I want us to sell a ready-to-fight 3 lb undercutter to club drivers, the kind with a flat blade spinning just above the floor. Drivers keep asking for one they can mend between fights. I expect about 100 a year and want each to cost us no more than €500, bought parts and our hours included. We're a small combat-robot workshop, so tooling for the whole project has to stay under €1,000, and we can't print rubbery plastics.

The class limit is 1,360 g ready to fight, with the blade lock taken off. It should fit a carry case of 300 x 260 x 90 mm inside. It has to drive either way up, reach 2.5 m/s, and last a three-minute match on a four-cell 14.8 V pack, since that's what drivers can charge. The whole blade should run lower than 12 mm so it catches wheels, but it mustn't dig into the floor when the nose dips. Our events cap tip speed at 110 m/s on a full charge, and I don't want less than 70. Plan for a 3,200 N hit at the blade tip, a 200 N landing on one wheel and a 300 N ram in the side.

For the safety check, a removable lock must hold the blade in both directions while the robot stands on its wheels, with no more than 10 mm of movement at the tip. Power has to be cut from outside without opening anything, a lamp must show when it's live, and everything must stop if the radio drops out. A blade, wheel or belt should be changeable in 20 minutes with hand tools.

## Design

**What the fight asks for**

Three things pull against each other: a blade that hits hard, a frame that survives the same hit, and 1,360 g for everything. The largest load is 3,200 N at the tip, and the frame feels it as much as the opponent does. The landing and the side ram are much smaller, but they reach the wheels and printed pieces. At 100 robots a year and €1,000 of tooling, injection moulds are out.

**Where the blade goes**

One option is a narrow body with the blade wholly ahead of the wheels. With a 79 mm blade radius, and tyres that reach 25 mm forward at the blade's height, that puts the blade axis about 104 mm ahead of the front axle and makes the robot about 345 mm long. The case allows 300 mm.

So the blade sweeps between the front wheels. Its axis is 17.5 mm ahead of the front axle, and the tyres' inner faces are 83.5 mm from the centre line, 4.5 mm clear of the sweep. The tip still reaches 59 mm past the tyres.

The blade is 4 mm thick and runs from 6 to 10 mm above the floor. The head of its fixed axle is a skid 1 mm off the floor. When the nose dips, the skid lands at about 2.4 degrees; the tip would need 3.6.

The blade has one tooth and a counterweight. At 3.3 m/s and 9,870 rpm the robot advances 20 mm per turn, so one tooth can bite 20 mm deep. Two teeth would halve that.

**Turning the blade**

Mounting the blade straight on the motor is simplest. At 1,000 rpm/V and 14.8 V, though, a 79 mm radius gives 122 m/s, over the cap, and every hit would land on a 5 mm motor shaft. A belt made to slip in a hit would spare the motor, but its grip depends on a tension that has to be reset as it wears.

I choose printed nylon gears of 18 and 12 teeth, 42.5 mm apart. The 1.5:1 reduction gives 82 m/s unloaded at 14.8 V and 93 m/s at 16.8 V. It also turns the motor's 0.21 N m into about 0.3 N m at the blade. The coarse 2.75 mm module puts thick teeth on a cheap part. There is no clutch, so the gears are what gives in a bad hit.

**Carrying 3,200 N**

The blade is bolted under a turned 7075 hub on two needle bearings. These run on a 12 mm case-hardened steel axle, held by a post between the plates and an M8 lock nut on top.

- Axle: 3,200 N x 18.6 mm on a 159 mm³ hollow section gives about 374 MPa. The core yields near 600.
- Blade: 3,200 N x 61 mm on the arm's 561 mm³ gives about 350 MPa. The steel yields near 1,200.
- Lower bearing: 3,200 x 11.5 / 10.1 gives 3.6 kN, against a static rating of 6.4 kN.
- Lower plate: the post pushes on it with about 5.4 kN, or about 190 MPa over the 1.9 mm of the 15 mm spigot that is left above its chamfer; the softer 6061 post yields near 275.

**Four wheels from two motors**

Two wheels and a skid would need a second skid for inverted driving. Four 74 mm tyres stand above every fixed part. The highest are the guards and the side walls' rear ears at 68 mm, which clear the floor by 6 mm upside down.

Four gearmotors would be simple, but two more cost 85 g and save only 21 g of belts and pulleys. Instead, one 22 mm gearmotor a side drives both wheels through two 3 mm pitch belts. Pulleys of 16 and 28 teeth bring 1,500 rpm down to about 850, or 3.3 m/s. At a friction coefficient of 1, a side can use 6.7 N x 37 mm = 0.25 N m; the drive gives 0.45 rated.

There is no belt tensioner. The motor-bearing seat and both axle holes of a side wall are bored in one set-up, which fixes the belt centres.

**Frame and guards**

A frame milled from solid would be stiff, but machine hours work against €500. Laser-cut 7075 plates are clamped over printed nylon side walls instead. The lower and front plates are 2.5 mm thick. The rear cover is 1.5 mm, because the walls inside support it.

Flexible plastic would suit the guards, but we can't print it. I use solid PA12, sintered from powder without tools. Each guard stands on four bought hexagon ties and holds the outer ends of both axles. A 300 N ram puts 150 N x 19 mm on a waist section of about 220 mm³, or 13 MPa.

The 7075 axles see 200 N x 10.5 mm on a 6 mm diameter, about 100 MPa even without the guard's help. One guard design serves both sides, and one axle, hub and tyre serve all four corners. The tyres are pressed natural rubber; their simple ring mould is the project's one mould.

**The blade lock**

A pin through the blade alone would swing with it until it met the frame. So a bent wire through the pin hooks into the lower plate, making a link that holds both ways. With the pin cocked in its hole, the play is 1.15 mm each way on a 23.9 mm lever, or about 4 mm each way at the tip. A sprung ball keeps the pin in. To remove it, lift it 10 mm and turn the hook out from under the front plate.

**Power and wiring**

The controllers are limited to 33 A for the weapon and 10 A for each drive, 53 A in all. The pack gives 56 A, and the fuse, switch and main plug are rated 60 A. The fuse isn't in the model yet. A board joins the battery, switch, lamp and weapon controller. The switch is worked by a hexagon key through the front plate.

The 750 mAh pack holds 11.1 Wh. Using 80% of that over three minutes allows 178 W on average. A printed nylon tub holds the electrics. Its bulkhead keeps wires from the weapon, and its inner walls shield them from the spinning drive motors.

**Assembly and pit repairs**

The tub goes on the lower plate with its electrics. Each side is built complete on its wall, then slid on. The weapon post, front plate and weapon follow, and the battery and cover come last.

Six screws free the blade, which drops off over the skid; the gear's pockets keep the nuts from turning. Six screws free a guard, and the wheels then slide off. The belt next to the wall can only come off after the outer one.

**Check against the brief**

- Mass, 1,360 g: estimated at 1,357 g, to be weighed. Three grams is a thin margin, and the fuse must fit in it; if the robot then weighs too much, the plates must lose weight.
- Case: met, at 259 x 228 x 74 mm in 300 x 260 x 90.
- Either way up: met by geometry, with 6 mm clear when inverted.
- 2.5 m/s: 3.3 m/s unloaded; to be tested on the floor.
- Three minutes: estimated use is 6.3 of 8.9 Wh; to be tested.
- Blade below 12 mm: met, at 10 mm. The skid lands first when the nose dips, but past about 4 degrees the tip would touch too; to be tested. If it digs in, the blade must rise, with under 2 mm to spare.
- Tip speed: the 110 m/s cap is met at 93 m/s. The 70 m/s floor is to be tested against air drag.
- 3,200 N hit: axle, blade, bearing and plate pass by calculation. Hub, screws, post joint and gears are to be tested, the gears after working out the tooth load from the motor's inertia.
- 200 N landing: the axle passes, at 100 MPa against about 500; the printed hub and side wall are to be tested.
- 300 N ram: the guard's waist passes, at 13 MPa against about 45. A ram on a disc is to be tested, and solid nylon can still crack under a sharp blow; if it does, the 3.5 mm skin must grow.
- Lock: it holds both ways, with about 8 mm of free play at the tip in all. The bar also springs a little under a hard push, so that spring is to be worked out and the 10 mm limit tested.
- Outside power cut and lamp: met, by the key hole in the front plate and the lamp's window in the bulkhead.
- Radio loss: the receiver's failsafe zeroes all three controllers; to be tested.
- 20-minute repair: to be tested.
- €500: not costed; parts and hours must be added up before release. Tool-free printing, flat plates, bought ties and shared parts serve it.
- €1,000 of tooling: not costed; the tyre mould is the main item and needs a quote.

design.py (build123d, millimetres) builds the pieces and their assembly, and ends with product, the parts list, where each made piece names the folder of its shop programs. Its other words: bodies: what moves as one, the first standing still; joins: how the copies of a body hold; joints: a tree, each at 0 in the pose drawn; after: joints that move first; holds_by: the pair that keeps a setting, or hand, or load; loose: taken away before the rest moves; couples: gears, screws, belts and cables; followers: pushed along until they touch; rolls: how it runs on the floor; cables: drawn only; order: each copy with the way it comes from, and how far; show: about six seconds of the product at work; along: threaded on before the wire is fixed; yearly: how many are made in a year; spec: the ratings, loads, sizes and flows of such a product; turn: leaves its place by turning; drives: what moves each axis; tools: tool points with their payload; unit: two parts of one bought reducer or screw. Part 1 of 2:

FILE: design.py
"""Four-wheeled undercutter combat robot of the 3 lb class. x runs rearward from the front axle; the left side is -y."""
import functools
import math

from build123d import *


# Wheels
WHEELBASE = 125
MID = WHEELBASE / 2
TYRE_D, TYRE_W, TYRE_EDGE = 74, 18, 0.5
TYRE_Y = 83.5  # inner face, from the centre line
AXLE_Z = TYRE_D / 2
RIM_D, RIM_WALL, RIM_WEB = 67, 1.6, 1.2  # hollow hub
LIP_D, LIP_W = 69, 1.2  # a lip at each edge of the rim keeps the tyre on
TYRE_STRETCH = 0.6  # the tyre's bore is this much under the rim
SPOKES, HUB_BOSS_D, HUB_BORE = 6, 17, 10.5
POWDER_HOLE_D, POWDER_HOLE_R = 15, 20  # empty the hub's cells
WHEEL_BEARING = (6, 13, 5, 8.2)  # 686: bore, outside, width, inner ring

# Plates
PLATE_T, COVER_T, POST_L = 2.5, 1.5, 25
LOWER_Z = 26
DECK_Z = LOWER_Z + PLATE_T
ROOF_Z = DECK_Z + POST_L
TOP_Z = ROOF_Z + PLATE_T
COVER_Z = TOP_Z - COVER_T
HALF_W = 71
NOSE_X, NOSE_R, SHOULDER_X = -34.5, 16, -11.5
SEAM_X, SEAM_GAP = 40, 0.3
COVER_END, TAIL_X = 114, 118
PLAY = 0.3  # around printed lugs, tabs and tenons
BREAK = 0.4  # lead-in on turned pieces and their seats
GRIP = 0.05  # of a printed seat on its bearing, and of a socket on its plug
M25_HOLE, M3_CLOSE, M3_HOLE, M3_WIDE, M4_HOLE = 2.9, 3.1, 3.4, 3.6, 4.5  # the close holes locate, the wide ones meet inserts in printed pieces
INSERT_D, INSERT_L, INSERT_DEPTH = 4, 5, 6.5
POSTS = [(-11, -55.5), (-11, 55.5), (23, 0)]
FRONT_SCREW_X, COVER_SCREW_X, SCREW_Y = (-6, 29), (MID, 101), 65.5
TAIL_SCREWS = [(108, y) for y in (-34.5, 0, 34.5)]
FRONT_TOP = [(x, SCREW_Y) for x in FRONT_SCREW_X]
COVER_TOP = [(x, SCREW_Y) for x in COVER_SCREW_X]
WALL_FOOT = [(x, SCREW_Y) for x in (FRONT_SCREW_X[1], MID, 93, 109)]  # screws from below, two of them by the rear axle's ear
LIGHTENING_D, LIGHTENING_PITCH = 11, 13  # holes in the lower plate, closed by the tub's floor and clear of the battery
LIGHTENING = [((29, 32.5), (3, 4)), ((35.5, -39), (2, 3)), ((29, -13), (3, 1)), ((61.5, 0), (2, 3)), ((93, -50), (3, 1)), ((93, 50), (3, 1)),
              ((42, 0), (1, 1)), ((109.5, -17.5), (1, 2)), ((109.5, 17.5), (1, 2))]  # middle and count of each field

# Side walls
WALL_Y = 61  # inner face
WALL_T = HALF_W - WALL_Y
TAB_X, TAB_L = 14, 12
EAR_R, EAR_BEVEL, EAR_X = 31, 8.5, 114.5
TENON_L, TENON_H = 4, 14
TIE_X = (MID - 19, MID + 19)
TIE_Z = (22.5, 57)
TIES = [(x, z) for x in TIE_X for z in TIE_Z]
WAIST_Z = sum(TIE_Z) / 2
HEX_AF, TIE_L, TIE_Y = 6.35, 38, 70
LUG_AF, LUG_Y = 12, 73
BELT_LANE = 24.5  # the lugs' ends are cut flat above and below the belts
TIE_SEAT_Y, COUNTERBORE_D = 65, 6.8
WALL_POCKETS, WALL_SKIN = [(9, 24, 19), (35, 49, 12), (76, 88, 12), (90, 108, 8)], 3.5  # from, to, height: in the inner face, between the screws
EAR_POCKET_D, EAR_POCKET_R, EAR_POCKETS = 11, 17, 4  # in the face toward the tyre

# Guards
GUARD_Y = 114  # outer face
GUARD_R, GUARD_T, GUARD_BEVEL = 31, 6.5, 4.5
WAIST_H, WAIST_BLEND, LUG_BLEND = 30, 3, 4
GUARD_LUG_T, LUG_FLARE, GUARD_SEAT = 11.5, 1.5, 3.3
GUARD_BOSS_D, END_PLAY = (8.2, 14), 0.5
GUARD_SKIN, GUARD_POCKET_R, GUARD_RIBS, GUARD_RIB_T = 3.5, (8, 25.5), 6, 2  # ribbed pockets in the inner face
WAIST_POCKET = (42, 22)

# Wheel axles
AXLE_D, AXLE_ROOT_D, AXLE_BORE = 5.99, 10, 10.05  # bored with the drive shaft's seat, which fixes the belts' centres
AXLE_Y0, SHOULDER_Y, AXLE_Y1, SHOULDER_D = WALL_Y, 82, 107.5, 8
AXLE_HEAD_D, AXLE_HEAD_T, AXLE_FLAT = 14, 1.5, 5.3  # the head stops the axle in its wall, and its flat lines up the cross hole
SLEEVE_D, SLEEVE_Y, SLEEVE_ROOM = (16.8, 15), 81, 18.5  # the wall carries the axle on into the wheel's pulley
CROSS_Y = 66  # the cross screw that pins an axle in its wall
AXLE_TAP, EAR_SEAT_Z, EAR_BORE_D = 9, 58, 6

# Belt drive: HTD 3M
BELT_PITCH, BELT_TEETH, BELT_W = 3, 64, 4
BELT_BACK, BELT_LAND = 0.8, 0.38
BELT_TOOTH = [(0.3, 1.1), (0.7, 0.7), (0.9, 0)]  # half a tooth: along the belt, below the land
GROOVE_W, GROOVE_DEPTH = 2.1, 1.3
MOTOR_TEETH, WHEEL_TEETH = 16, 28
MOTOR_PR, WHEEL_PR = (n * BELT_PITCH / (2 * math.pi) for n in (MOTOR_TEETH, WHEEL_TEETH))
BELT_FREE = (BELT_TEETH - (MOTOR_TEETH + WHEEL_TEETH) / 2) * BELT_PITCH
BELT_C = (BELT_FREE + math.sqrt(BELT_FREE**2 - 8 * (WHEEL_PR - MOTOR_PR) ** 2)) / 4
BELT_SLOPE = math.acos(MID / BELT_C)
DRIVE_Z = AXLE_Z + BELT_C * math.sin(BELT_SLOPE)
PULLEY_Y, PULLEY_FACE, PULLEY_FLANGE, PULLEY_FLANGE_D = 71.5, 10.3, 1.2, 18
TRACK_Y, DIVIDER_T = PULLEY_Y + PULLEY_FLANGE, 1
TRACK_W = (PULLEY_FACE - DIVIDER_T) / 2
BELT_Y = (TRACK_Y + TRACK_W / 2, TRACK_Y + PULLEY_FACE - TRACK_W / 2)  # each belt has a flanged track of its own on the motor pulley
WHEEL_PULLEY_L, PULLEY_LEAD = TYRE_Y - TRACK_Y, 0.3  # a wheel's pulley has no flange, and slides into its belt
PULLEY_HUB_D, PULLEY_HUB_L = 12, 7
SET_SCREW_Z = 2 * PULLEY_FLANGE + PULLEY_FACE + PULLEY_HUB_L / 2

# Drive gearmotors
GEARBOX_D, GEARBOX_L, GEARBOX_BOSS = 22, 21, (10, 1.5)
GEARBOX_PCD, GEARBOX_SEAT_Y, GEARBOX_RATIO = 17, 67.5, 26.9
DRIVE_BASE_L, DRIVE_BELL_D, DRIVE_BELL_L, BELL_GAP = 3, 19, 11, 0.5  # a 1507 outrunner, slimmer than its gearbox
SHAFT_D, SHAFT_L, SHAFT_FLAT, SHAFT_INSIDE = 4, 30, 1.5, 8
SET_SCREWS = [(90, SHAFT_FLAT), (0, SHAFT_D / 2)]  # angle, and where the tip bears: the upper one on the flat
SHAFT_BEARING = (4, 9, 4, 5.6)  # 684
SMALL_COUNTERBORE_D = 5

# Weapon
BLADE_X, BLADE_Z, BLADE_T, BLADE_TURN = -17.5, 6, 4, 230
ARM_HALF, ARM_FLARE_X = 14.5, 56
TIP, CROWN, HEEL = (77, -17.5), (72, 3), (62, 20)
SERRATIONS, SERRATION_PITCH, GULLET_R = 4, 10.5, 2.5
FAN_R, FAN_HALF, FAN_ROOT = 58, 72, (-10, 16)
BLADE_BOSS_R = 22
WINDOW_R, WINDOW_W, WINDOW_FROM, WINDOW_SPAN = 38, 20, 151, 58  # balances the blade
LOCK_R, LOCK_HOLES, LOCK_HOLE_D = 51, 3, 6.3
TRIM_HOLE_D = 8.3  # the blade's third hole is wider, for its balance
BOLT_PCD, BOLTS, BOLT_TURN = 32, 6, 30  # the gear's screws; the blade's stand between them
SINK_D, SUNK, M4_NUT = 9.2, 0.1, (7, 3.2, 1.8)  # ISO 10642 heads under the blade; ISO 10511 nuts: flats, hexagon, collar
GEAR_HEAD_D, GEAR_SEAT, BLADE_SCREW_L = 8, 7, 14
MODULE, GEAR_TEETH, PINION_TEETH, PINION_SHIFT = 2.75, 18, 12, 0.4
PRESSURE_ANGLE, THINNING, ROOT_R, PINION_TOPPED = 25, 0.1, 0.7, 0.3
GEAR_Z, GEAR_T, TOOTH_EDGE = 13.5, 9, 0.4
CENTRES, MOTOR_TURN = 42.5, -60
MOTOR_XY = (BLADE_X + CENTRES * math.cos(math.radians(MOTOR_TURN)), CENTRES * math.sin(math.radians(MOTOR_TURN)))
NEEDLE_BEARING_BORE, NEEDLE_BEARING_OD, NEEDLE_BEARING_L = 12, 16, 10  # HK1210, 6.4 kN static each
NEEDLE_BEARING_NEEDLE, NEEDLE_BEARING_N, NEEDLE_BEARING_WALL = 1.5, 22, 0.5
THRUST_WASHER = (12.1, 20, 1)
SKID_Z, SKID_D, SKID_T, SKID_BEVEL = 1, 20, 2.2, (3, 1.2)  # the axle's head meets the floor before anything that spins
JOURNAL_D, JOURNAL_HOLE, KEY_AF, KEY_DEPTH, AXLE_HOLLOW = 11.99, 12.03, 6, 6, 44  # h6, hardened and ground
STUD_D, STUD_END_Z, STUD_THREAD, AXLE_HOLE = 8, 67, 12, 8.1
HUB_D, HUB_FLANGE_D, HUB_SEAT_D, CUP_SUNK = 20.95, 40, 15.98, 0.2  # seat R7
HUB_Z, HUB_L = SKID_Z + SKID_T + THRUST_WASHER[2], 20.5  # leaves 0.3 of end play between the thrust washers
BLADE_BORE, GEAR_BORE = 21, 21.2  # the blade comes off over the skid
COLUMN_D, COLUMN_FOOT_D, COLUMN_LAND, COLUMN_FLARE, COLUMN_BLEND = 20, 32, 1.5, 11, 8
SPIGOT_D, SPIGOT_L, SPIGOT_HOLE = 14.97, 2.3, 15  # locates the post in the lower plate
CAN_D, CAN_L, CAN_BASE_L, CAN_HOLE = 28, 30, 4, 31
CAN_CROSS, CAN_SHAFT_D, CAN_SHAFT_HOLE = (16, 19), 5, 9.5
CAN_MOUNT = [(CAN_CROSS[0] / 2, 0), (-CAN_CROSS[0] / 2, 0), (0, CAN_CROSS[1] / 2), (0, -CAN_CROSS[1] / 2)]
CAN_TURN, CAN_SEAM = 45, 21.5
PINION_PCD, PINION_BOSS_D, PINION_SEAT, PINION_BORE = 14, 22, 3.5, 5.03
PINION_L = ROOF_Z - CAN_L - GEAR_Z

# Safety pin
PIN_D, PIN_L, PIN_TIP_D, PIN_TIP_L = 6.8, 29.5, 6.1, 8
PIN_RING_D, PIN_RING_Z, PIN_RING_W = 8, 12.5, 1
BAR_D, BAR_TAIL, BAR_Z, BAR_TURN = 3, 15, 26, -42
BAR_HOLE, PLUNGER_HOLE = 3.1, 2.97  # the bar is bonded, the plunger pressed
HOOK_REACH, HOOK_DROP, HOOK_R, HOOK_LEAD = 22, 13, 6, 0.5  # the bar's inner end hooks through the lower plate, and so ties the blade to the frame
HOOK_HOLE_D = 3.4
PIN_LIFT, PIN_SWING, PIN_OUT = 10, -90, 60  # to unlock: lift it out of blade and lower plate, turn the hook from under the front plate, take it away
PLUNGER_L, PLUNGER_X, PLUNGER_Z, BALL_D, BALL_OUT = 5, 2.8, -5, 2.4, 0.8  # ball detent in the tip: it catches under the blade and pulls out at 11 N

# Tub
TUB_HALF, FLOOR_T = WALL_Y - PLAY, 1
FLOOR_Z = DECK_Z + FLOOR_T
BULKHEAD_X, BULKHEAD_T, MOTOR_BAY_R = 1, 2, 16.5
BOSS_D, RIB_T, FENCE_H, RIM_T, RIM_H = 8, 1.2, 8, 1, 1.9
CLIP_W, CLIP_BARB, CLIP_PLAY = 10, 0.6, 0.15  # a springy finger holds the weapon's plugs down
SHIELD_HALF, SHIELD_Y, SHIELD_END, SHIELD_R = 11.5, 24, 36.5, 1  # inside of the walls round each drive motor's bell
BOX_HALF, LEAD_NOTCH = 34, (14, 8)  # the battery's front wall, and the notches for its leads
VENT_D, VENT_PITCH, INLET_Y, INLETS = 4.5, 8, 41, (2, 4)  # air comes in under each gearmotor
OUTLET, OUTLET_Y, OUTLET_Z, OUTLET_PITCH = (3, 12), 51, 45, 6  # and leaves by three slots in each rear corner, clear of the battery
WIRE_NOTCH, LAMP_WINDOW_D = (14, 5), 4

# Electrics
VOLTS, BATTERY, LEAD_OUT = 14.8, (25, 76, 20), (12, 6, 3.6)  # the pack lies crosswise; its leads leave a bulge on its right end
BATTERY_X = TAIL_SCREWS[0][0] - BOSS_D / 2 - PLAY - BATTERY[0] / 2
PAD, PAD_XY = (11, 24, 6), (85, 22)  # squeezed to 5
BALANCE_PLUG, BALANCE_XY = (5.7, 14.8, 7.5), (109.5, 17)  # JST-XH, five-pole
BOARD, BOARD_XY, SWITCH = (38, 68, 1.6), (25, 25), (17, 19, 10)
BOARD_TOP = ROOF_Z - SWITCH[2]  # the switch stands on the board and reaches the front plate
BOARD_Z = BOARD_TOP - BOARD[2]
BOARD_SCREWS, BOARD_HOLE_D, POST_HOLE_D, LEDGE_L = [(12, -3), (12, 31)], 3.2, 8.5, 30
WEAPON_ESC, WEAPON_ESC_XY = (16, 30, 7), (31, 26)  # soldered under the board
DRIVE_ESC, DRIVE_ESC_XY = (26, 12, 5.5), (96, 48)
RECEIVER, RECEIVER_XY, AERIAL_L = (11, 20, 10), (68, -10), 14
MOTOR_PLUG, PHASE_PITCH, MOTOR_PLUG_X = (12, 5, 7), 3.5, -6  # MR30
SUPPLY_PLUG, SUPPLY_PITCH, SUPPLY_PLUG_X = (10.2, 5.2, 7), 5, 7  # XT30
WEAPON_PLUG, WEAPON_PITCH, WEAPON_PLUG_Y = (21, 8, 12), 6.5, -38  # MR60, each half
XT60, XT60_X, XT60_PITCH, XT60_PINS, XT60_GRIP = (15.5, 8.2, 18.2), 48, 7.2, 16.35, 8  # its plug stands free between the drive motors
PLUG_WALL, PLUG_DEPTH, PLUG_DEPTH_60 = 0.8, 3, 7
SIGNAL_PLUG, SIGNAL_PITCH = (2.5, 13, 7.6), 2.8
SWITCH_XY, SWITCH_SCREWS = (16.5, 49), [(11.5, 54.5), (20.5, 54.5)]
SWITCH_KEY, SWITCH_KEY_HOLE, SWITCH_KEY_DEPTH, SWITCH_LEG = (21, 44), 3.5, 7, 2.5
LAMP_X, LAMP_Y, LAMP_Z = 9.5, 14, BOARD_TOP + 2

# Solder pads on the power board, in the robot's x and y
PAD_ROW, PAD_PITCH = 41.5, 3.5
PADS = {"switch in": (26.5, 44), "switch out": (26.5, 53), "weapon +": (35, 38), "weapon -": (27, 38),
        **{name: (PAD_ROW, 10 + k * PAD_PITCH) for k, name in enumerate(("left +", "left -", "right -", "right +"))},
        "lamp +": (LAMP_X + 3, LAMP_Y + 1.27), "lamp -": (LAMP_X + 3, LAMP_Y - 1.27),
        "battery -": (XT60_X - XT60_PINS, XT60_PITCH / 2), "battery +": (XT60_X - XT60_PINS, -XT60_PITCH / 2)}
PAD_HOLE_D = {"switch": 2.7, "weapon": 2.7, "left": 1.3, "right": 1.3, "lamp": 0.8, "battery": 2.7}

UP = (Align.CENTER, Align.CENTER, Align.MIN)
DOWN = (Align.CENTER, Align.CENTER, Align.MAX)


def polar(r, degrees):
    return r * math.cos(math.radians(degrees)), r * math.sin(math.radians(degrees))


def both_sides(points):
    return [(x, side * y) for side in (-1, 1) for x, y in points]


def turned(*profile):
    """A half section of (radius, z) points, to be revolved about z."""
    with BuildSketch(Plane.XZ) as section:
        Polygon(*profile, align=None)
    return section.sketch


def plate_outline(end):
    """The pointed outline of the plates, from the nose back to x = end."""
    with BuildSketch() as outline:
        Polygon((NOSE_X, 0), (SHOULDER_X, -HALF_W), (end, -HALF_W), (end, HALF_W), (SHOULDER_X, HALF_W), align=None)
        fillet(outline.vertices().sort_by(Axis.X)[0], NOSE_R)
        fillet([v for v in outline.vertices() if abs(v.Y) > HALF_W - 1], 1)
    return outline.sketch


def edge_notches(xs, length):
    """Notches in both long edges of a plate, for the side walls' lugs and tabs."""
    with BuildSketch() as notches:
        with Locations(both_sides([(x, HALF_W) for x in xs])):
            RectangleRounded(length + 2 * PLAY, 2 * (WALL_T + PLAY), 0.5)
    return notches.sketch


def air_inlets():
    """Through the lower plate and the tub's floor"""
    with BuildSketch() as holes:
        with Locations(both_sides([(MID, INLET_Y)])):
            with GridLocations(VENT_PITCH, VENT_PITCH, *INLETS):
                Circle(VENT_D / 2)
    return holes.sketch


def make_front_plate():
    outline, tabs, lugs = plate_outline(SEAM_X), edge_notches([TAB_X], TAB_L), edge_notches(TIE_X[:1], LUG_AF)
    with BuildPart() as plate:
        with BuildSketch():
            add(outline)
            add([tabs, lugs], mode=Mode.SUBTRACT)
            with Locations(POSTS + SWITCH_SCREWS):
                Circle(M3_HOLE / 2, mode=Mode.SUBTRACT)
            with Locations(both_sides(FRONT_TOP)):
                Circle(M3_WIDE / 2, mode=Mode.SUBTRACT)
            with Locations(SWITCH_KEY):
                Circle(SWITCH_KEY_HOLE / 2, mode=Mode.SUBTRACT)  # for the main switch's key
            with Locations((BLADE_X, 0)):
                Circle(AXLE_HOLE / 2, mode=Mode.SUBTRACT)
            with Locations(Location(MOTOR_XY, CAN_TURN)):
                Circle(CAN_SHAFT_HOLE / 2, mode=Mode.SUBTRACT)
                with Locations(CAN_MOUNT):
                    Circle(M3_CLOSE / 2, mode=Mode.SUBTRACT)
        extrude(amount=PLATE_T)
    return plate.part


def make_rear_cover():
    lugs = edge_notches(TIE_X, LUG_AF)
    with BuildPart() as cover:
        with BuildSketch():
            with Locations((SEAM_X + SEAM_GAP, 0)):
                RectangleRounded(COVER_END - PLAY - SEAM_X - SEAM_GAP, 2 * HALF_W, 1, align=(Align.MIN, Align.CENTER))
            add(lugs, mode=Mode.SUBTRACT)
            with Locations(both_sides(COVER_TOP) + TAIL_SCREWS):
                Circle(M3_WIDE / 2, mode=Mode.SUBTRACT)
        extrude(amount=COVER_T)
    return cover.part


def make_lower_plate():
    outline, lugs = plate_outline(TAIL_X), edge_notches(TIE_X, LUG_AF)
    ears, inlets = edge_notches([EAR_X + EAR_R / 2], EAR_R), air_inlets()
    with BuildPart() as plate:
        with BuildSketch():
            add(outline)
            add([lugs, ears, inlets], mode=Mode.SUBTRACT)
            with Locations(POSTS):
                Circle(M3_HOLE / 2, mode=Mode.SUBTRACT)
            with Locations(TAIL_SCREWS + both_sides(WALL_FOOT + [(0, CROSS_Y)])):
                Circle(M3_WIDE / 2, mode=Mode.SUBTRACT)
            with Locations((BLADE_X, 0)):
                Circle(SPIGOT_HOLE / 2, mode=Mode.SUBTRACT)
            with Locations(HOOK_XY):
                Circle(HOOK_HOLE_D / 2, mode=Mode.SUBTRACT)  # for the safety pin's hook
            for middle, counts in LIGHTENING:
                with Locations(middle):
                    with GridLocations(LIGHTENING_PITCH, LIGHTENING_PITCH, *counts):
                        Circle(LIGHTENING_D / 2, mode=Mode.SUBTRACT)
            with Locations(MOTOR_XY):
                Circle(CAN_HOLE / 2, mode=Mode.SUBTRACT)  # the weapon motor's bell passes through
        extrude(amount=PLATE_T)
    return plate.part


def lug_faces(root, flare):
    """The four pointed lugs round the ties; each runs in to root from the waist's middle, wider there by flare a side."""
    half, r = LUG_AF / 2, LUG_AF / math.sqrt(3)
    out = TIE_Z[1] - WAIST_Z
    with BuildSketch() as lugs:
        with Locations([Location((x, WAIST_Z), turn) for x in TIE_X for turn in (0, 180)]):
            Polygon((half + flare, root), (half, out + r / 2), (0, out + r), (-half, out + r / 2), (-half - flare, root), align=None)
        fillet([v for v in lugs.vertices() if abs(v.Y - WAIST_Z) > out], 1)
    return lugs.sketch


def axle_head(play=0):
    """Its flat faces -y."""
    with BuildSketch() as head:
        Circle(AXLE_HEAD_D / 2 + play)
        with Locations((0, -AXLE_FLAT - play)):
            Rectangle(2 * AXLE_HEAD_D, AXLE_HEAD_D, align=(Align.CENTER, Align.MAX), mode=Mode.SUBTRACT)
    return head.sketch


@functools.cache
def make_left_wall():
    """Lies on its inner face: x as in the robot, y up from the floor, z outward."""
    lugs, head = lug_faces(WAIST_Z - DECK_Z - 1, 0), axle_head(PLAY / 2)
    axles = [(0, AXLE_Z), (WHEELBASE, AXLE_Z)]
    with BuildPart() as wall:
        with Locations((WHEELBASE, AXLE_Z)):
            Cylinder(EAR_R, WALL_T, align=UP)
        chamfer(wall.edges().filter_by(GeomType.CIRCLE).sort_by(Axis.Z)[0], EAR_BEVEL)
        split(bisect_by=Plane.YZ.offset(EAR_X))
        with BuildSketch():
            Polygon((SHOULDER_X, DECK_Z), (TAIL_X, DECK_Z), (TAIL_X, COVER_Z), (SEAM_X + PLAY, COVER_Z), (SEAM_X + PLAY, ROOF_Z), (SHOULDER_X, ROOF_Z), align=None)
            with Locations((TAB_X, ROOF_Z)):
                Rectangle(TAB_L, 2 * PLATE_T)  # keys the wall into the front plate
        extrude(amount=WALL_T)
        extrude(lugs, amount=WALL_T)
        with BuildSketch(Plane.XY.offset(WALL_T)) as ends:
            with Locations(TIES):
                RegularPolygon(LUG_AF / 2, 6, major_radius=False, rotation=30)
            fillet(ends.vertices(), 1)
            with Locations((MID, WAIST_Z)):
                Rectangle(WHEELBASE, BELT_LANE, mode=Mode.SUBTRACT)
        extrude(amount=LUG_Y - HALF_W)
        # Ties: hexagon sockets outside, screw heads inside
        with BuildSketch(Plane.XY.offset(TIE_Y - WALL_Y)):
            with Locations(TIES):
                RegularPolygon((HEX_AF + PLAY) / 2, 6, major_radius=False, rotation=30)
        extrude(amount=WALL_T, mode=Mode.SUBTRACT)
        with Locations(TIES):
            Cylinder(COUNTERBORE_D / 2, TIE_SEAT_Y - WALL_Y, align=UP, mode=Mode.SUBTRACT)
            Hole(M3_HOLE / 2)
        # Axles: sleeve, bore, seat for the head, and cross screws
        with Locations([(x, z, WALL_T) for x, z in axles]):
            Cone(SLEEVE_D[0] / 2, SLEEVE_D[1] / 2, SLEEVE_Y - HALF_W, align=UP)
        with Locations(axles):
            Hole(AXLE_BORE / 2)
        with BuildSketch():
            with Locations(axles):
                add(head)
        extrude(amount=AXLE_HEAD_T, mode=Mode.SUBTRACT)
        with Locations([(x, z, AXLE_HEAD_T) for x, z in axles]):
            Cone(AXLE_BORE / 2 + BREAK, AXLE_BORE / 2, BREAK, align=UP, mode=Mode.SUBTRACT)
        with Locations(Plane((0, DECK_Z, CROSS_Y - WALL_Y), z_dir=(0, 1, 0))):
            Cylinder(M3_HOLE / 2, AXLE_Z - DECK_Z, align=UP, mode=Mode.SUBTRACT)
        with Locations(Plane((WHEELBASE, EAR_SEAT_Z, CROSS_Y - WALL_Y), z_dir=(0, 1, 0))):
            Cylinder(EAR_BORE_D / 2, EAR_R, align=UP, mode=Mode.SUBTRACT)
            Cylinder(M3_HOLE / 2, EAR_SEAT_Z - AXLE_Z + AXLE_ROOT_D, align=DOWN, mode=Mode.SUBTRACT)
        # Gearmotor's face: pilot, 684 seat and four screws
        with Locations((MID, DRIVE_Z)):
            Cylinder((GEARBOX_BOSS[0] + PLAY) / 2, GEARBOX_BOSS[1] + PLAY, align=UP, mode=Mode.SUBTRACT)
        with Locations((MID, DRIVE_Z, WALL_T)):
            CounterBoreHole(SHAFT_BEARING[1] / 2 - 1, (SHAFT_BEARING[1] - GRIP) / 2, SHAFT_BEARING[2])
            with PolarLocations(GEARBOX_PCD / 2, 4, 45):
                CounterBoreHole(M25_HOLE / 2, SMALL_COUNTERBORE_D / 2, HALF_W - GEARBOX_SEAT_Y)
        with BuildSketch():
            for start, end, height in WALL_POCKETS:
                with Locations(((start + end) / 2, (DECK_Z + ROOF_Z) / 2)):
                    RectangleRounded(end - start, height, 3)
        extrude(amount=WALL_T - WALL_SKIN, mode=Mode.SUBTRACT)
        with Locations((WHEELBASE, AXLE_Z, WALL_T)):
            with PolarLocations(EAR_POCKET_R, EAR_POCKETS, -90, 180):
                Hole(EAR_POCKET_D / 2, WALL_T - WALL_SKIN)
        # Heat-set inserts and the mortise for the tub
        for points, z, way in ((FRONT_TOP, ROOF_Z, -1), (COVER_TOP, COVER_Z, -1), (WALL_FOOT, DECK_Z, 1)):
            with Locations([Plane((x, z, y - WALL_Y), z_dir=(0, way, 0)) for x, y in points]):
                Cylinder(INSERT_D / 2, INSERT_DEPTH, align=UP, mode=Mode.SUBTRACT)
        with Locations(((COVER_END + TAIL_X) / 2, DECK_Z)):
            Box(TAIL_X - COVER_END + 2 * PLAY, TENON_H + PLAY, TENON_L + PLAY, align=(Align.CENTER, Align.MIN, Align.MIN), mode=Mode.SUBTRACT)
    return wall.part


def make_right_wall():
    left = make_left_wall()
    with BuildPart() as wall:
        mirror(left, about=Plane.YZ.offset(MID))
    return wall.part


def guard_face(inset, discs=True):
    """The dog-bone, its edge set in by inset; the lugs keep their size and blend into the waist."""
    lugs, half = lug_faces(WAIST_H / 2 - GUARD_BEVEL - 1, LUG_FLARE), WAIST_H / 2 - inset
    with BuildSketch() as face:
        with Locations((MID, WAIST_Z)):
            Rectangle(WHEELBASE, 2 * half)
        if discs:
            with Locations((0, AXLE_Z), (WHEELBASE, AXLE_Z)):
                Circle(GUARD_R - inset)
            fillet([v for v in face.vertices() if 0 < v.X < WHEELBASE and abs(abs(v.Y - WAIST_Z) - half) < 0.01], WAIST_BLEND)
        add(lugs)
        fillet([v for v in face.vertices() if min(abs(v.X - x) for x in TIE_X) < LUG_AF / 2 + LUG_FLARE and abs(abs(v.Y - WAIST_Z) - half) < 0.01], LUG_BLEND)
    return face.sketch


def make_guard():
    """Outer face at z = 0, the body below it; x as in the robot, y up from the floor."""
    outline, front, waist = guard_face(0), guard_face(GUARD_BEVEL), guard_face(0, discs=False)
    axles = [(0, AXLE_Z), (WHEELBASE, AXLE_Z)]
    with BuildPart() as guard:
        loft([Pos(0, 0, -GUARD_BEVEL) * outline, front], ruled=True)
        extrude(Pos(0, 0, -GUARD_BEVEL) * outline, amount=GUARD_BEVEL - GUARD_T)
        with BuildSketch(Plane.XY.offset(-GUARD_T)):
            add(waist)
            with Locations(axles):
                Circle(TYRE_D / 2 + 1.5, mode=Mode.SUBTRACT)  # the lugs' feet stand clear of the tyres
        extrude(amount=GUARD_T - GUARD_LUG_T)
        with BuildSketch(Plane.XY.offset(-GUARD_SKIN)):
            with Locations(axles):
                Circle(GUARD_POCKET_R[1])
                Circle(GUARD_POCKET_R[0], mode=Mode.SUBTRACT)
                with PolarLocations(GUARD_POCKET_R[1] / 2, GUARD_RIBS):
                    Rectangle(GUARD_POCKET_R[1] + 1, GUARD_RIB_T, mode=Mode.SUBTRACT)
        extrude(amount=-GUARD_LUG_T, mode=Mode.SUBTRACT)
        with BuildSketch(Plane.XY.offset(-GUARD_BEVEL)):  # pocket behind the waist
            with Locations((MID, WAIST_Z)):
                RectangleRounded(*WAIST_POCKET, 3)
        extrude(amount=-GUARD_LUG_T, mode=Mode.SUBTRACT)
        # Bosses that take the axles' ends and keep the wheels on
        boss = GUARD_Y - GUARD_T - TYRE_Y - TYRE_W - END_PLAY
        with Locations([(x, z, -GUARD_T) for x, z in axles]):
            Cone(GUARD_BOSS_D[0] / 2, GUARD_BOSS_D[1] / 2, boss, align=DOWN)
        with Locations([(x, z, AXLE_Y1 - GUARD_Y) for x, z in axles]):
            Cylinder((AXLE_D + PLAY) / 2, GUARD_LUG_T, align=DOWN, mode=Mode.SUBTRACT)
        with BuildSketch(Plane.XY.offset(TIE_Y + TIE_L - GUARD_Y)):
            with Locations(TIES):
                RegularPolygon((HEX_AF + PLAY) / 2, 6, major_radius=False, rotation=30)
        extrude(amount=-GUARD_LUG_T, mode=Mode.SUBTRACT)
        with Locations(axles + TIES):
            CounterBoreHole(M3_HOLE / 2, COUNTERBORE_D / 2, GUARD_SEAT)
    return guard.part


def make_blade(drilled=True):
    """Single tooth along +x, counterweight behind; it turns clockwise seen from above."""
    corner = polar(FAN_R, 180 - FAN_HALF)
    with BuildPart() as blade:
        with BuildSketch():
            with BuildLine():
                Polyline((corner[0], -corner[1]), (FAN_ROOT[0], -FAN_ROOT[1]), (0, -ARM_HALF), (ARM_FLARE_X, -ARM_HALF))
                TangentArc((ARM_FLARE_X, -ARM_HALF), TIP, tangent=(1, 0))
                ThreePointArc(TIP, CROWN, HEEL)
                for k in range(SERRATIONS):
                    x = HEEL[0] - k * SERRATION_PITCH
                    gullet = (x - GULLET_R, HEEL[1] - 2 * GULLET_R)
                    RadiusArc((x, HEEL[1]), gullet, 1.6 * GULLET_R)
                    RadiusArc(gullet, (x - SERRATION_PITCH, HEEL[1]), SERRATION_PITCH)
                Polyline((HEEL[0] - SERRATIONS * SERRATION_PITCH, HEEL[1]), (0, ARM_HALF), FAN_ROOT, corner)
                ThreePointArc(corner, (-FAN_R, 0), (corner[0], -corner[1]))
            make_face()
            Circle(BLADE_BOSS_R)
            with BuildLine(mode=Mode.PRIVATE) as window:
                CenterArc((0, 0), WINDOW_R, WINDOW_FROM, WINDOW_SPAN)
            SlotArc(window.edge(), WINDOW_W, mode=Mode.SUBTRACT)
            Circle(BLADE_BORE / 2, mode=Mode.SUBTRACT)
            for k, d in enumerate((LOCK_HOLE_D, TRIM_HOLE_D, LOCK_HOLE_D)):  # the narrow ones take the safety pin
                with Locations(polar(LOCK_R, k * 360 / LOCK_HOLES)):
                    Circle(d / 2, mode=Mode.SUBTRACT)
        extrude(amount=BLADE_T)
        if drilled:
            with Locations(Plane.YX.rotated((0, 0, 90))):
                with PolarLocations(BOLT_PCD / 2, BOLTS):
                    CounterSinkHole(M4_HOLE / 2, SINK_D / 2, counter_sink_angle=90)
    return blade.part


def gear_face(teeth, shift=0, topped=0):
    """Involute teeth, the first along +x."""
    angle = math.radians(PRESSURE_ANGLE)
    pitch = MODULE * teeth / 2
    base, tip, root = pitch * math.cos(angle), pitch + MODULE * (1 + shift) - topped, pitch - MODULE * (1.25 - shift)
    half = (MODULE * (math.pi / 2 + 2 * shift * math.tan(angle)) - THINNING) / (2 * pitch) + math.tan(angle) - angle
    rolls = [math.acos(base / (tip + 0.3)) * (k / 5) ** 0.7 for k in range(6)]
    flank = [polar(base / math.cos(a), 180 / teeth - math.degrees(half - math.tan(a) + a)) for a in rolls]
    foot = polar(root, 180 / teeth - math.degrees(half))
    with BuildSketch() as gap:
        with BuildLine():
            Spline(flank)
            Polyline((foot[0], 0), foot, flank[0])
            Polyline(flank[-1], (tip + 1, flank[-1][1]), (tip + 1, -flank[-1][1]), (flank[-1][0], -flank[-1][1]))
            Spline([(x, -y) for x, y in flank])
            Polyline((foot[0], 0), (foot[0], -foot[1]), (flank[0][0], -flank[0][1]))
        make_face()
        fillet([v for v in gap.vertices() if abs(v.X - foot[0]) < 0.01 and abs(v.Y) > 0.1], ROOT_R)
    with BuildSketch() as wheel:
        Circle(tip)
        with PolarLocations(0, teeth, 180 / teeth):
            add(gap.sketch, mode=Mode.SUBTRACT)
    return wheel.sketch


def make_blade_gear():
    """Its hexagon pockets drop over the blade's nuts, which key it; its own screws only hold it down."""
    teeth = Rot(0, 0, BOLT_TURN) * gear_face(GEAR_TEETH)
    with BuildPart() as gear:
        extrude(teeth, amount=GEAR_T)
        chamfer(gear.edges().group_by(Axis.Z)[-1], TOOTH_EDGE)
        with Locations(Plane.YX):
            CounterSinkHole(GEAR_BORE / 2, GEAR_BORE / 2 + BREAK, counter_sink_angle=90)
        with Locations((0, 0, GEAR_T)):
            with PolarLocations(BOLT_PCD / 2, BOLTS, BOLT_TURN):
                CounterBoreHole(M4_HOLE / 2, GEAR_HEAD_D / 2, GEAR_T - GEAR_SEAT)
        with BuildSketch():
            with PolarLocations(BOLT_PCD / 2, BOLTS):
                RegularPolygon((M4_NUT[0] + PLAY) / 2, 6, major_radius=False, rotation=30)
        extrude(amount=M4_NUT[1] + M4_NUT[2] + PLAY, mode=Mode.SUBTRACT)
        with PolarLocations(BOLT_PCD / 2, BOLTS):
            Cylinder(M4_HOLE / 2, BLADE_Z + BLADE_SCREW_L + 2 * PLAY - GEAR_Z, align=UP, mode=Mode.SUBTRACT)
    return gear.part


def make_pinion():
    teeth = gear_face(PINION_TEETH, PINION_SHIFT, PINION_TOPPED)
    with BuildPart() as pinion:
        extrude(teeth, amount=GEAR_T + 0.5)
        Cylinder(PINION_BOSS_D / 2, PINION_L, align=UP)
        with Locations((0, 0, PINION_L)):
            CounterSinkHole(PINION_BORE / 2, CAN_SHAFT_D / 2 + 0.5, counter_sink_angle=90)
        with PolarLocations(PINION_PCD / 2, 4):
            Hole(M25_HOLE / 2)
            Cylinder(SMALL_COUNTERBORE_D / 2, PINION_SEAT, align=UP, mode=Mode.SUBTRACT)
    return pinion.part


HUB_FLANGE = (BLADE_Z + BLADE_T - HUB_Z, GEAR_Z - HUB_Z)
JOURNAL_END, AXLE_END = ROOF_Z - SKID_Z, STUD_END_Z - SKID_Z
STUD_LEAD = 0.9


def make_weapon_hub():
    """The blade is bolted under its flange, metal to metal; two HK1210 needle bearings are pressed into its bore"""
    seat, r, lead = HUB_SEAT_D / 2, HUB_D / 2, CUP_SUNK
    section = turned(
        (seat + lead, 0), (r - BREAK, 0), (r, BREAK), (r, HUB_FLANGE[0]), (HUB_FLANGE_D / 2, HUB_FLANGE[0]), (HUB_FLANGE_D / 2, HUB_FLANGE[1]),
        (r, HUB_FLANGE[1]), (r, HUB_L - BREAK), (r - BREAK, HUB_L), (seat + lead, HUB_L), (seat, HUB_L - 2 * lead), (seat, 2 * lead))
    with BuildPart() as hub:
        revolve(section, axis=Axis.Z)
        with PolarLocations(BOLT_PCD / 2, BOLTS):
            Hole(M4_HOLE / 2)
        with PolarLocations(BOLT_PCD / 2, BOLTS, BOLT_TURN):
            Hole(2)  # M4
    return hub.part


def make_weapon_post():
    """Its foot stands on z = 0."""
    bore, spigot = JOURNAL_HOLE / 2, SPIGOT_D / 2
    section = turned(
        (bore + BREAK, -SPIGOT_L), (spigot - BREAK, -SPIGOT_L), (spigot, BREAK - SPIGOT_L), (spigot, 0), (COLUMN_FOOT_D / 2, 0), (COLUMN_FOOT_D / 2, COLUMN_LAND),
        (COLUMN_D / 2, COLUMN_FLARE), (COLUMN_D / 2, POST_L - BREAK), (COLUMN_D / 2 - BREAK, POST_L), (bore, POST_L), (bore, BREAK - SPIGOT_L))
    with BuildPart() as post:
        revolve(section, axis=Axis.Z)
        fillet(post.edges().filter_by(GeomType.CIRCLE).filter_by_position(Axis.Z, COLUMN_FLARE - 0.1, COLUMN_FLARE + 0.1), COLUMN_BLEND)
    return post.part


def make_weapon_axle():
    """The skid's sole is z = 0. The journal runs through both bearings and the post, and the nut draws its end against the front plate."""
    skid, journal, stud = SKID_D / 2, JOURNAL_D / 2, STUD_D / 2
    section = turned(
        (0, 0), (skid - SKID_BEVEL[0], 0), (skid, SKID_BEVEL[1]), (skid, SKID_T), (journal, SKID_T), (journal, JOURNAL_END - BREAK), (journal - BREAK, JOURNAL_END),
        (stud, JOURNAL_END), (stud, AXLE_END - STUD_LEAD), (stud - STUD_LEAD, AXLE_END), (0, AXLE_END))
    with BuildPart() as axle:
        revolve(section, axis=Axis.Z)
        Cylinder(KEY_AF / 2, AXLE_HOLLOW, align=UP, mode=Mode.SUBTRACT)
        with BuildSketch():  # a hexagon key holds it while the nut is tightened
            RegularPolygon((KEY_AF + GRIP) / 2, 6, major_radius=False)
        extrude(amount=KEY_DEPTH, mode=Mode.SUBTRACT)
    return axle.part


def make_safety_pin():
    """Its shoulder, which stands on the blade, is z = 0."""
    r, tip, ring = PIN_D / 2, PIN_TIP_D / 2, PIN_RING_D / 2
    section = turned(
        (0, -PIN_TIP_L), (tip - 1, -PIN_TIP_L), (tip, 1 - PIN_TIP_L), (tip, 0), (r, 0), (r, PIN_RING_Z), (ring, PIN_RING_Z), (ring, PIN_RING_Z + PIN_RING_W),
        (r, PIN_RING_Z + PIN_RING_W), (r, PIN_L - BREAK), (r - BREAK, PIN_L), (0, PIN_L))
    with BuildPart() as pin:
        revolve(section, axis=Axis.Z)
        for z, d in ((BAR_Z, BAR_HOLE), (PLUNGER_Z, PLUNGER_HOLE)):
            with Locations(Plane.YZ.shift_origin((0, 0, z))):
                Hole(d / 2)
    return pin.part


def make_cross_bar():
    """Handle and hook of the safety pin, of spring wire; it crosses the pin's axis at the origin."""
    with BuildPart() as bar:
        with BuildLine(Plane.XZ) as path:
            FilletPolyline((-BAR_TAIL, 0), (HOOK_REACH, 0), (HOOK_REACH, -HOOK_DROP), radius=HOOK_R)
        with BuildSketch(Plane.YZ.offset(-BAR_TAIL)):
            Circle(BAR_D / 2)
        sweep(path=path.wire())
        chamfer([end.edge() for end in bar.faces().filter_by(GeomType.PLANE)], HOOK_LEAD)
    return bar.part


def make_axle():
    """The head's face is z = 0; the 686 bearings sit on the thin part, one under each side of the tyre."""
    root, r, step, end = AXLE_ROOT_D / 2, AXLE_D / 2, SHOULDER_Y - AXLE_Y0, AXLE_Y1 - AXLE_Y0
    section = turned((0, AXLE_HEAD_T), (root, AXLE_HEAD_T), (root, step - root + SHOULDER_D / 2), (SHOULDER_D / 2, step), (r, step), (r, end - BREAK), (r - BREAK, end), (0, end))
    head = axle_head()
    with BuildPart() as axle:
        extrude(head, amount=AXLE_HEAD_T)
        revolve(section, axis=Axis.Z)
        with Locations((0, 0, end)):
            Hole(1.5, AXLE_TAP)  # M3
            Hole(1.25, AXLE_TAP + 2)
        with Locations(Plane.XZ.shift_origin((0, 0, CROSS_Y - AXLE_Y0))):
            Hole(1.5)  # M3
    return axle.part


def pulley_face(teeth):
    """HTD 3M pulley, a groove along +x."""
    r = teeth * BELT_PITCH / (2 * math.pi) - BELT_LAND
    with BuildSketch() as face:
        Circle(r)
        with PolarLocations(r, teeth):
            SlotOverall(2 * GROOVE_DEPTH, GROOVE_W, mode=Mode.SUBTRACT)
    return face.sketch


def make_wheel_hub():
    """The tyre's inner face is z = 0; the pulley, wide enough for either belt, lies below it."""
    teeth = pulley_face(WHEEL_TEETH)
    with BuildPart() as pulley:
        Cylinder(WHEEL_PR - BELT_LAND, WHEEL_PULLEY_L, align=DOWN)
        chamfer(pulley.edges().sort_by(Axis.Z)[0], PULLEY_LEAD)
        extrude(teeth, amount=-WHEEL_PULLEY_L, mode=Mode.INTERSECT)
    with BuildPart() as hub:
        Cylinder(RIM_D / 2, TYRE_W, align=UP)
        with Locations((0, 0, 0), (0, 0, TYRE_W - LIP_W)):
            Cylinder(LIP_D / 2, LIP_W, align=UP)
        with BuildSketch(Plane.XY.offset(RIM_WEB)):
            Circle(RIM_D / 2 - RIM_WALL)
            Circle(HUB_BOSS_D / 2, mode=Mode.SUBTRACT)
            with PolarLocations(RIM_D / 4, SPOKES):
                Rectangle(RIM_D / 2, RIM_WEB, mode=Mode.SUBTRACT)
        extrude(amount=TYRE_W - 2 * RIM_WEB, mode=Mode.SUBTRACT)
        with Locations((0, 0, TYRE_W)):
            with PolarLocations(POWDER_HOLE_R, SPOKES, 180 / SPOKES):
                Hole(POWDER_HOLE_D / 2, 2 * RIM_WEB)
        add(pulley.part)
        with Locations((0, 0, -WHEEL_PULLEY_L)):
            Cylinder(SLEEVE_ROOM / 2, SHOULDER_Y - TRACK_Y, align=UP, mode=Mode.SUBTRACT)
        for end in (Plane.XY.offset(TYRE_W), Plane.YX.offset(TYRE_Y - SHOULDER_Y)):  # seats for two 686 bearings
            with Locations(end):
                CounterBoreHole(HUB_BORE / 2, (WHEEL_BEARING[1] - GRIP) / 2, WHEEL_BEARING[2])
                CounterSinkHole(HUB_BORE / 2, WHEEL_BEARING[1] / 2 + BREAK, counter_sink_angle=90)
    return hub.part


def make_tyre():
    with BuildPart() as tyre:
        Cylinder(TYRE_D / 2, TYRE_W, align=UP)
        chamfer(tyre.edges().filter_by(GeomType.CIRCLE), TYRE_EDGE)
        Hole((RIM_D - TYRE_STRETCH) / 2)
        with Locations((0, 0, 0), (0, 0, TYRE_W - LIP_W)):
            Cylinder(LIP_D / 2, LIP_W, align=UP, mode=Mode.SUBTRACT)
    return tyre.part


RIMMED = [(RECEIVER, RECEIVER_XY), *((DRIVE_ESC, xy) for xy in both_sides([DRIVE_ESC_XY]))]
BOX_X = (BATTERY_X - BATTERY[0] / 2 - PLAY - RIB_T / 2, BATTERY_X + BATTERY[0] / 2 + PLAY + RIB_T / 2)  # middles of the battery's two walls
WEAPON_PLUG_X = MID - SHIELD_HALF - RIB_T - CLIP_PLAY - WEAPON_PLUG[1] / 2


def frame(size, play, wall):
    """A rectangular wall round something of that size."""
    with BuildSketch() as ring:
        Rectangle(size[0] + 2 * (play + wall), size[1] + 2 * (play + wall))
        Rectangle(size[0] + 2 * play, size[1] + 2 * play, mode=Mode.SUBTRACT)
    return ring.sketch


def bell_shields():
    """A wall round each drive motor; behind it, it ends where the motor's leads leave."""
    from_y = (Align.CENTER, Align.MIN)
    with BuildSketch() as shields:
        with Locations((MID, SHIELD_Y - RIB_T)):
            RectangleRounded(2 * (SHIELD_HALF + RIB_T), HALF_W, SHIELD_R + RIB_T, align=from_y)
        with Locations((MID, SHIELD_Y)):
            RectangleRounded(2 * SHIELD_HALF, HALF_W, SHIELD_R, align=from_y, mode=Mode.SUBTRACT)
        with Locations((MID, SHIELD_END)):
            Rectangle(HALF_W, HALF_W, align=Align.MIN, mode=Mode.SUBTRACT)
        with Locations((MID, TUB_HALF)):
            Rectangle(HALF_W, HALF_W, align=from_y, mode=Mode.SUBTRACT)
        mirror(about=Plane.XZ)
    return shields.sketch

def make_tub():
    """Bulkhead, rear wall and a floor that keeps the electrics off the metal; underside at z = 0."""
    from_x, inlets, shields, high = (Align.MIN, Align.CENTER), air_inlets(), bell_shields(), COVER_Z - DECK_Z
    fence, holder, clip = frame(BATTERY, PLAY, RIB_T), frame(BALANCE_PLUG, -GRIP / 2, RIB_T), frame((WEAPON_PLUG[1], 2 * WEAPON_PLUG[2]), CLIP_PLAY, RIB_T)
    rims = [Pos(xy) * frame(size, PLAY, RIM_T) for size, xy in RIMMED]
    with BuildPart() as tub:
        with BuildSketch():
            with Locations((BULKHEAD_X, 0)):
                Rectangle(TAIL_X - BULKHEAD_X, 2 * TUB_HALF, align=from_x)
            with Locations(MOTOR_XY):
                Circle(MOTOR_BAY_R, mode=Mode.SUBTRACT)
        extrude(amount=POST_L)
        with BuildSketch(Plane.XY.offset(FLOOR_T)):
            with Locations((BULKHEAD_X + BULKHEAD_T, 0)):
                Rectangle(COVER_END - BULKHEAD_X - BULKHEAD_T, 2 * HALF_W, align=from_x)
            with Locations(MOTOR_XY):
                Circle(MOTOR_BAY_R + BULKHEAD_T, mode=Mode.SUBTRACT)
        extrude(amount=POST_L, mode=Mode.SUBTRACT)
        with Locations(((COVER_END + TAIL_X) / 2, 0)):
            Box(TAIL_X - COVER_END, 2 * TUB_HALF, TOP_Z - DECK_Z, align=UP)
            Box(TAIL_X - COVER_END, 2 * (WALL_Y + TENON_L), TENON_H, align=UP)
        # Bosses for the cover's and the lower plate's screws
        with BuildSketch():
            with Locations(TAIL_SCREWS):
                Circle(BOSS_D / 2)
                Rectangle(COVER_END - TAIL_SCREWS[0][0], BOSS_D, align=from_x)
        extrude(amount=COVER_Z - DECK_Z)
        with Locations(TAIL_SCREWS):
            Cylinder(INSERT_D / 2, INSERT_DEPTH, align=UP, mode=Mode.SUBTRACT)
        with Locations([(x, y, COVER_Z - DECK_Z) for x, y in TAIL_SCREWS]):
            Hole(INSERT_D / 2, INSERT_DEPTH)
        # The motors' shields and the battery's two walls reach the cover and carry it
        extrude(shields, amount=high)
        for x, half, notch_y in zip(BOX_X, (BOX_HALF, TAIL_SCREWS[2][1]), (0, BALANCE_XY[1])):
            with Locations((x, 0)):
                Box(RIB_T, 2 * half, high, align=UP)
            with Locations((x, notch_y, high)):
                Box(RIB_T, *LEAD_NOTCH, align=DOWN, mode=Mode.SUBTRACT)
        extrude(Pos(BATTERY_X, 0) * fence, amount=FENCE_H)
        # Rims round controllers and receiver, holders for the balance plug and the weapon's plugs, bosses and a ledge under the board
        for rim in rims:
            extrude(rim, amount=RIM_H)
        extrude(Pos(BALANCE_XY) * holder, amount=FLOOR_T + PLUG_DEPTH)
        extrude(Pos(WEAPON_PLUG_X, WEAPON_PLUG_Y) * clip, amount=FLOOR_T + PLUG_DEPTH - PLUG_WALL)
        with BuildSketch(Plane.XZ.offset(WEAPON_PLUG[2] / 2 - WEAPON_PLUG_Y)):
            x, z, barb = WEAPON_PLUG_X - WEAPON_PLUG[1] / 2 - CLIP_PLAY, FLOOR_T + WEAPON_PLUG[0] + CLIP_PLAY, CLIP_BARB + CLIP_PLAY
            Polygon((x - RIB_T, 0), (x, 0), (x, z), (x + barb, z), (x, z + 2.5 * barb), (x - RIB_T, z + 2.5 * barb), align=None)
        extrude(amount=CLIP_W / 2, both=True)
        with Locations(BOARD_SCREWS):
            Cylinder(BOSS_D / 2, BOARD_Z - DECK_Z, align=UP)
            Hole(INSERT_D / 2)
        with Locations((BOARD_XY[0] + BOARD[0] / 2, BOARD_XY[1] + (BOARD[1] - LEDGE_L) / 2)):
            Box(2 * RIB_T, LEDGE_L, BOARD_Z - DECK_Z, align=UP)
        with Locations(POSTS[2]):
            Hole(POST_HOLE_D / 2)
        # Ways for the air, the weapon motor's wires and the lamp's light
        extrude(inlets, amount=FLOOR_T, mode=Mode.SUBTRACT)
        with BuildSketch(Plane.YZ.offset(COVER_END)):
            with Locations((-OUTLET_Y, OUTLET_Z - DECK_Z), (OUTLET_Y, OUTLET_Z - DECK_Z)):
                with GridLocations(OUTLET_PITCH, 0, 3, 1):
                    SlotOverall(OUTLET[1], OUTLET[0], rotation=90)
        extrude(amount=TAIL_X - COVER_END, mode=Mode.SUBTRACT)
        with Locations((MOTOR_XY[0] + MOTOR_BAY_R, MOTOR_XY[1], POST_L)):
            Box(4 * BULKHEAD_T, *WIRE_NOTCH, align=DOWN, mode=Mode.SUBTRACT)
        with Locations(Plane((BULKHEAD_X, LAMP_Y, LAMP_Z - DECK_Z), z_dir=(1, 0, 0))):
            Cylinder(LAMP_WINDOW_D / 2, BULKHEAD_T, align=UP, mode=Mode.SUBTRACT)
    return tub.part


def make_battery_pad():
    with BuildPart() as pad:
        with BuildSketch():
            RectangleRounded(PAD[0], PAD[1], 3)
        extrude(amount=PAD[2])
    return pad.part


def make_power_board():
    with BuildPart() as board:
        with BuildSketch(Plane.XY.shift_origin((-BOARD_XY[0], -BOARD_XY[1], 0))):
            with Locations(BOARD_XY):
                Rectangle(BOARD[0], BOARD[1])
            with Locations(BOARD_SCREWS):
                Circle(BOARD_HOLE_D / 2, mode=Mode.SUBTRACT)
            with Locations(POSTS[2]):
                Circle(POST_HOLE_D / 2, mode=Mode.SUBTRACT)
            for name, xy in PADS.items():
                with Locations(xy):
                    Circle(PAD_HOLE_D[name.split()[0]] / 2, mode=Mode.SUBTRACT)
        extrude(amount=BOARD[2])
    return board.part


# ---- Bought parts
def make_button_screw(d, length):
    """ISO 7380"""
    head, high, key = {3: (5.7, 1.65, 2), 4: (7.6, 2.2, 2.5)}[d]
    with BuildPart() as screw:
        with BuildSketch(Plane.XZ):
            with BuildLine():
                Polyline((0.2 * head, high), (0, high), (0, -length), (d / 2, -length), (d / 2, 0), (head / 2, 0), (head / 2, 0.15 * high))
                RadiusArc((head / 2, 0.15 * high), (0.2 * head, high), -0.6 * head)
            make_face()
        revolve(axis=Axis.Z)
        with BuildSketch(Plane.XY.offset(high)):
            RegularPolygon(key / 2, 6, major_radius=False)
        extrude(amount=-0.65 * high, mode=Mode.SUBTRACT)
    return screw.part


def make_cap_screw(d, length):
    """ISO 4762"""
    head, key = {2.5: (4.5, 2), 3: (5.5, 2.5)}[d]
    with BuildPart() as screw:
        Cylinder(head / 2, d, align=UP)
        chamfer(screw.edges().sort_by(Axis.Z)[-1], d / 10)
        Cylinder(d / 2, length, align=DOWN)
        with BuildSketch(Plane.XY.offset(d)):
            RegularPolygon(key / 2, 6, major_radius=False)
        extrude(amount=-0.55 * d, mode=Mode.SUBTRACT)
    return screw.part


def make_countersunk_screw(length):
    """ISO 10642 M4; the head's face is z = 0."""
    section = turned((0, 0), (4.48, 0), (2, -2.48), (2, -length), (0, -length))
    with BuildPart() as screw:
        revolve(section, axis=Axis.Z)
        with BuildSketch():
            RegularPolygon(1.25, 6, major_radius=False)
        extrude(amount=-1.5, mode=Mode.SUBTRACT)
    return screw.part


def make_set_screw():
    """ISO 4026 M3x4"""
    with BuildPart() as screw:
        Cylinder(1.5, 4, align=DOWN)
        chamfer(screw.edges().sort_by(Axis.Z)[0], 0.35)
        with BuildSketch():
            RegularPolygon(0.75, 6, major_radius=False)
        extrude(amount=-1.5, mode=Mode.SUBTRACT)
    return screw.part


def make_hexagon(d, flats, high, collar=0, tapped=None):
    """A nut, with its nylon collar if it has one, or a standoff tapped from both ends."""
    with BuildPart() as nut:
        Cylinder(0.58 * flats, high, align=UP)
        chamfer(nut.edges().filter_by(GeomType.CIRCLE), 0.06 * flats)
        with BuildSketch():
            RegularPolygon(flats / 2, 6, major_radius=False)
        extrude(amount=high, mode=Mode.INTERSECT)
        if collar:
            Cylinder(0.47 * flats, high + collar, align=UP)
            fillet(nut.edges().sort_by(Axis.Z)[-1], 0.9)
        with Locations((0, 0, 0), (0, 0, high + collar - (tapped or high))):
            Cylinder(d / 2, tapped or high, align=UP, mode=Mode.SUBTRACT)
    return nut.part


def make_ring(bore, outside, width, align=UP):
    with BuildPart() as ring:
        Cylinder(outside / 2, width, align=align)
        Hole(bore / 2)
    return ring.part


def make_bearing(bore, outside, width, inner):
    """The inner ring, and the outer ring with balls and shields."""
    with BuildPart() as outer:
        Cylinder(outside / 2, width, align=UP)
        Hole(inner / 2 + 0.2)
        with Locations((0, 0, 0), (0, 0, width)):
            Cylinder((outside - inner + bore) / 2, 0.6, mode=Mode.SUBTRACT)  # the shields lie below the faces
    return make_ring(bore, inner, width), outer.part


def make_needle_bearing_cup():
    with BuildPart() as cup:
        Cylinder(NEEDLE_BEARING_OD / 2, NEEDLE_BEARING_L)
        fillet(cup.edges().filter_by(GeomType.CIRCLE), 0.8 * NEEDLE_BEARING_WALL)  # drawn and rolled over
        Cylinder(NEEDLE_BEARING_OD / 2 - NEEDLE_BEARING_WALL, NEEDLE_BEARING_L - 2 * NEEDLE_BEARING_WALL, mode=Mode.SUBTRACT)
        Cylinder(NEEDLE_BEARING_BORE / 2 + 0.2 * NEEDLE_BEARING_NEEDLE, NEEDLE_BEARING_L, mode=Mode.SUBTRACT)  # the lips keep the cage in
    return Pos(0, 0, NEEDLE_BEARING_L / 2) * cup.part


def make_needle_bearing_needles():
    middle, room = (NEEDLE_BEARING_BORE + NEEDLE_BEARING_NEEDLE) / 2, NEEDLE_BEARING_L - 2 * NEEDLE_BEARING_WALL
    with BuildPart() as needles:
        Cylinder(middle + 0.25 * NEEDLE_BEARING_NEEDLE, room - 0.2)  # the cage
        Cylinder(middle - 0.2 * NEEDLE_BEARING_NEEDLE, room, mode=Mode.SUBTRACT)
        with PolarLocations(middle, NEEDLE_BEARING_N):
            Cylinder(NEEDLE_BEARING_NEEDLE / 2 - 0.01, room - 0.4 * NEEDLE_BEARING_NEEDLE - 0.6)
    return Pos(0, 0, NEEDLE_BEARING_L / 2) * needles.part


def make_plunger():
    """The sleeve, its mouth at z = 0, and its sprung ball."""
    with BuildPart() as sleeve:
        Cylinder(BAR_D / 2, PLUNGER_L, align=DOWN)
        chamfer(sleeve.edges().filter_by(GeomType.CIRCLE), 0.25)
        Hole(BALL_D / 2 + 0.02, PLUNGER_L - 0.5)
    with BuildPart() as ball:
        with Locations((0, 0, BALL_OUT - BALL_D / 2)):
            Sphere(BALL_D / 2)
    return sleeve.part, ball.part


def make_weapon_stator():
    """Mounting face at z = 0, the motor above it."""
    with BuildPart() as stator:
        Cylinder(CAN_D / 2 - 0.2, CAN_BASE_L, align=UP)
        with Locations(CAN_MOUNT):
            Hole(1.5)
        Cylinder(4.5, CAN_L - 6, align=UP)
        with BuildSketch(Plane.XY.offset(CAN_BASE_L + 2)):
            Circle(CAN_D / 2 - 3)
            with PolarLocations(CAN_D / 2 - 5, 12):
                Rectangle(6, 1, mode=Mode.SUBTRACT)  # between the coils
        extrude(amount=CAN_L - CAN_BASE_L - 8)
        Hole(CAN_SHAFT_D / 2 + 0.05)
    return stator.part


def make_weapon_rotor():
    r, shaft = CAN_D / 2, CAN_SHAFT_D / 2
    section = turned(
        (0, -2.5), (shaft, -2.5), (shaft, -1.6), (4, -1.6), (4, -0.1), (shaft, -0.1), (shaft, CAN_L - 4.5), (r - 2.7, CAN_L - 4.5), (r - 2.7, CAN_BASE_L + 0.5),
        (r, CAN_BASE_L + 0.5), (r, CAN_SEAM - 0.5), (r - 0.5, CAN_SEAM), (r, CAN_SEAM + 0.5),  # where the magnet ring meets the end cap
        (r, CAN_L - 1), (r - 1, CAN_L), (shaft, CAN_L), (shaft, CAN_L + 6), (0, CAN_L + 6))
    with BuildPart() as rotor:
        revolve(section, axis=Axis.Z)
        with Locations((0, 0, CAN_L)):
            with PolarLocations(PINION_PCD / 2, 4):
                Hole(1.25, 4.5)
    return rotor.part


def make_gearbox():
    """Front face at z = 0, with the motor's base and stator behind it."""
    with BuildPart() as case:
        Cylinder(GEARBOX_D / 2, GEARBOX_L, align=DOWN)
        chamfer(case.edges().filter_by(GeomType.CIRCLE), 0.4)
        Cylinder(DRIVE_BELL_D / 2, GEARBOX_L + DRIVE_BASE_L, align=DOWN)
        Cylinder(7.5, GEARBOX_L + DRIVE_BASE_L + DRIVE_BELL_L - 2, align=DOWN)
        Cylinder(GEARBOX_BOSS[0] / 2, GEARBOX_BOSS[1], align=UP)
        with PolarLocations(GEARBOX_PCD / 2, 4, 45):
            Hole(1.25, 4.5)
        Cylinder(SHAFT_D / 2 + 0.03, 2 * SHAFT_INSIDE + 0.2, mode=Mode.SUBTRACT)
        Hole(1.03)
    return case.part


def make_drive_bell():
    """The drive motor's rotor, placed as the gearbox is; its shaft carries the sun gear, and pilots in the output shaft."""
    r, mouth = DRIVE_BELL_D / 2, -GEARBOX_L - DRIVE_BASE_L - BELL_GAP
    end = mouth - DRIVE_BELL_L
    section = turned((0, end), (r - 0.8, end), (r, end + 0.8), (r, mouth), (7.8, mouth), (7.8, end + 2), (1, end + 2), (1, 2 - SHAFT_INSIDE), (0, 2 - SHAFT_INSIDE))
    with BuildPart() as bell:
        revolve(section, axis=Axis.Z)
    return bell.part


def make_drive_shaft():
    with BuildPart() as shaft:
        with Locations((0, 0, -SHAFT_INSIDE)):
            Cylinder(SHAFT_D / 2, SHAFT_L + SHAFT_INSIDE, align=UP)
            Cylinder(1.03, 2.2, align=UP, mode=Mode.SUBTRACT)
        chamfer(shaft.edges().sort_by(Axis.Z)[-1], 0.3)
        with Locations((0, SHAFT_FLAT, SHAFT_L)):
            Box(SHAFT_D, SHAFT_D, 12, align=(Align.CENTER, Align.MIN, Align.MAX), mode=Mode.SUBTRACT)
    return shaft.part


def make_motor_pulley():
    teeth = pulley_face(MOTOR_TEETH)
    with BuildPart() as pulley:
        extrude(teeth, amount=PULLEY_FACE + PULLEY_FLANGE)
        with Locations((0, 0, 0), (0, 0, PULLEY_FLANGE + PULLEY_FACE)):
            Cylinder(PULLEY_FLANGE_D / 2, PULLEY_FLANGE, align=UP)
        with Locations((0, 0, PULLEY_FLANGE + PULLEY_FACE / 2)):
            Cylinder(PULLEY_FLANGE_D / 2, DIVIDER_T)
        with Locations((0, 0, SET_SCREW_Z)):
            Cylinder(PULLEY_HUB_D / 2, PULLEY_HUB_L)
        Hole(SHAFT_D / 2)
        with Locations([Plane((0, 0, SET_SCREW_Z), z_dir=(*polar(1, turn), 0)) for turn, _ in SET_SCREWS]):
            Cylinder(1.5, PULLEY_HUB_D, align=UP, mode=Mode.SUBTRACT)
    return pulley.part


BELT_OPEN = math.asin((WHEEL_PR - MOTOR_PR) / BELT_C)
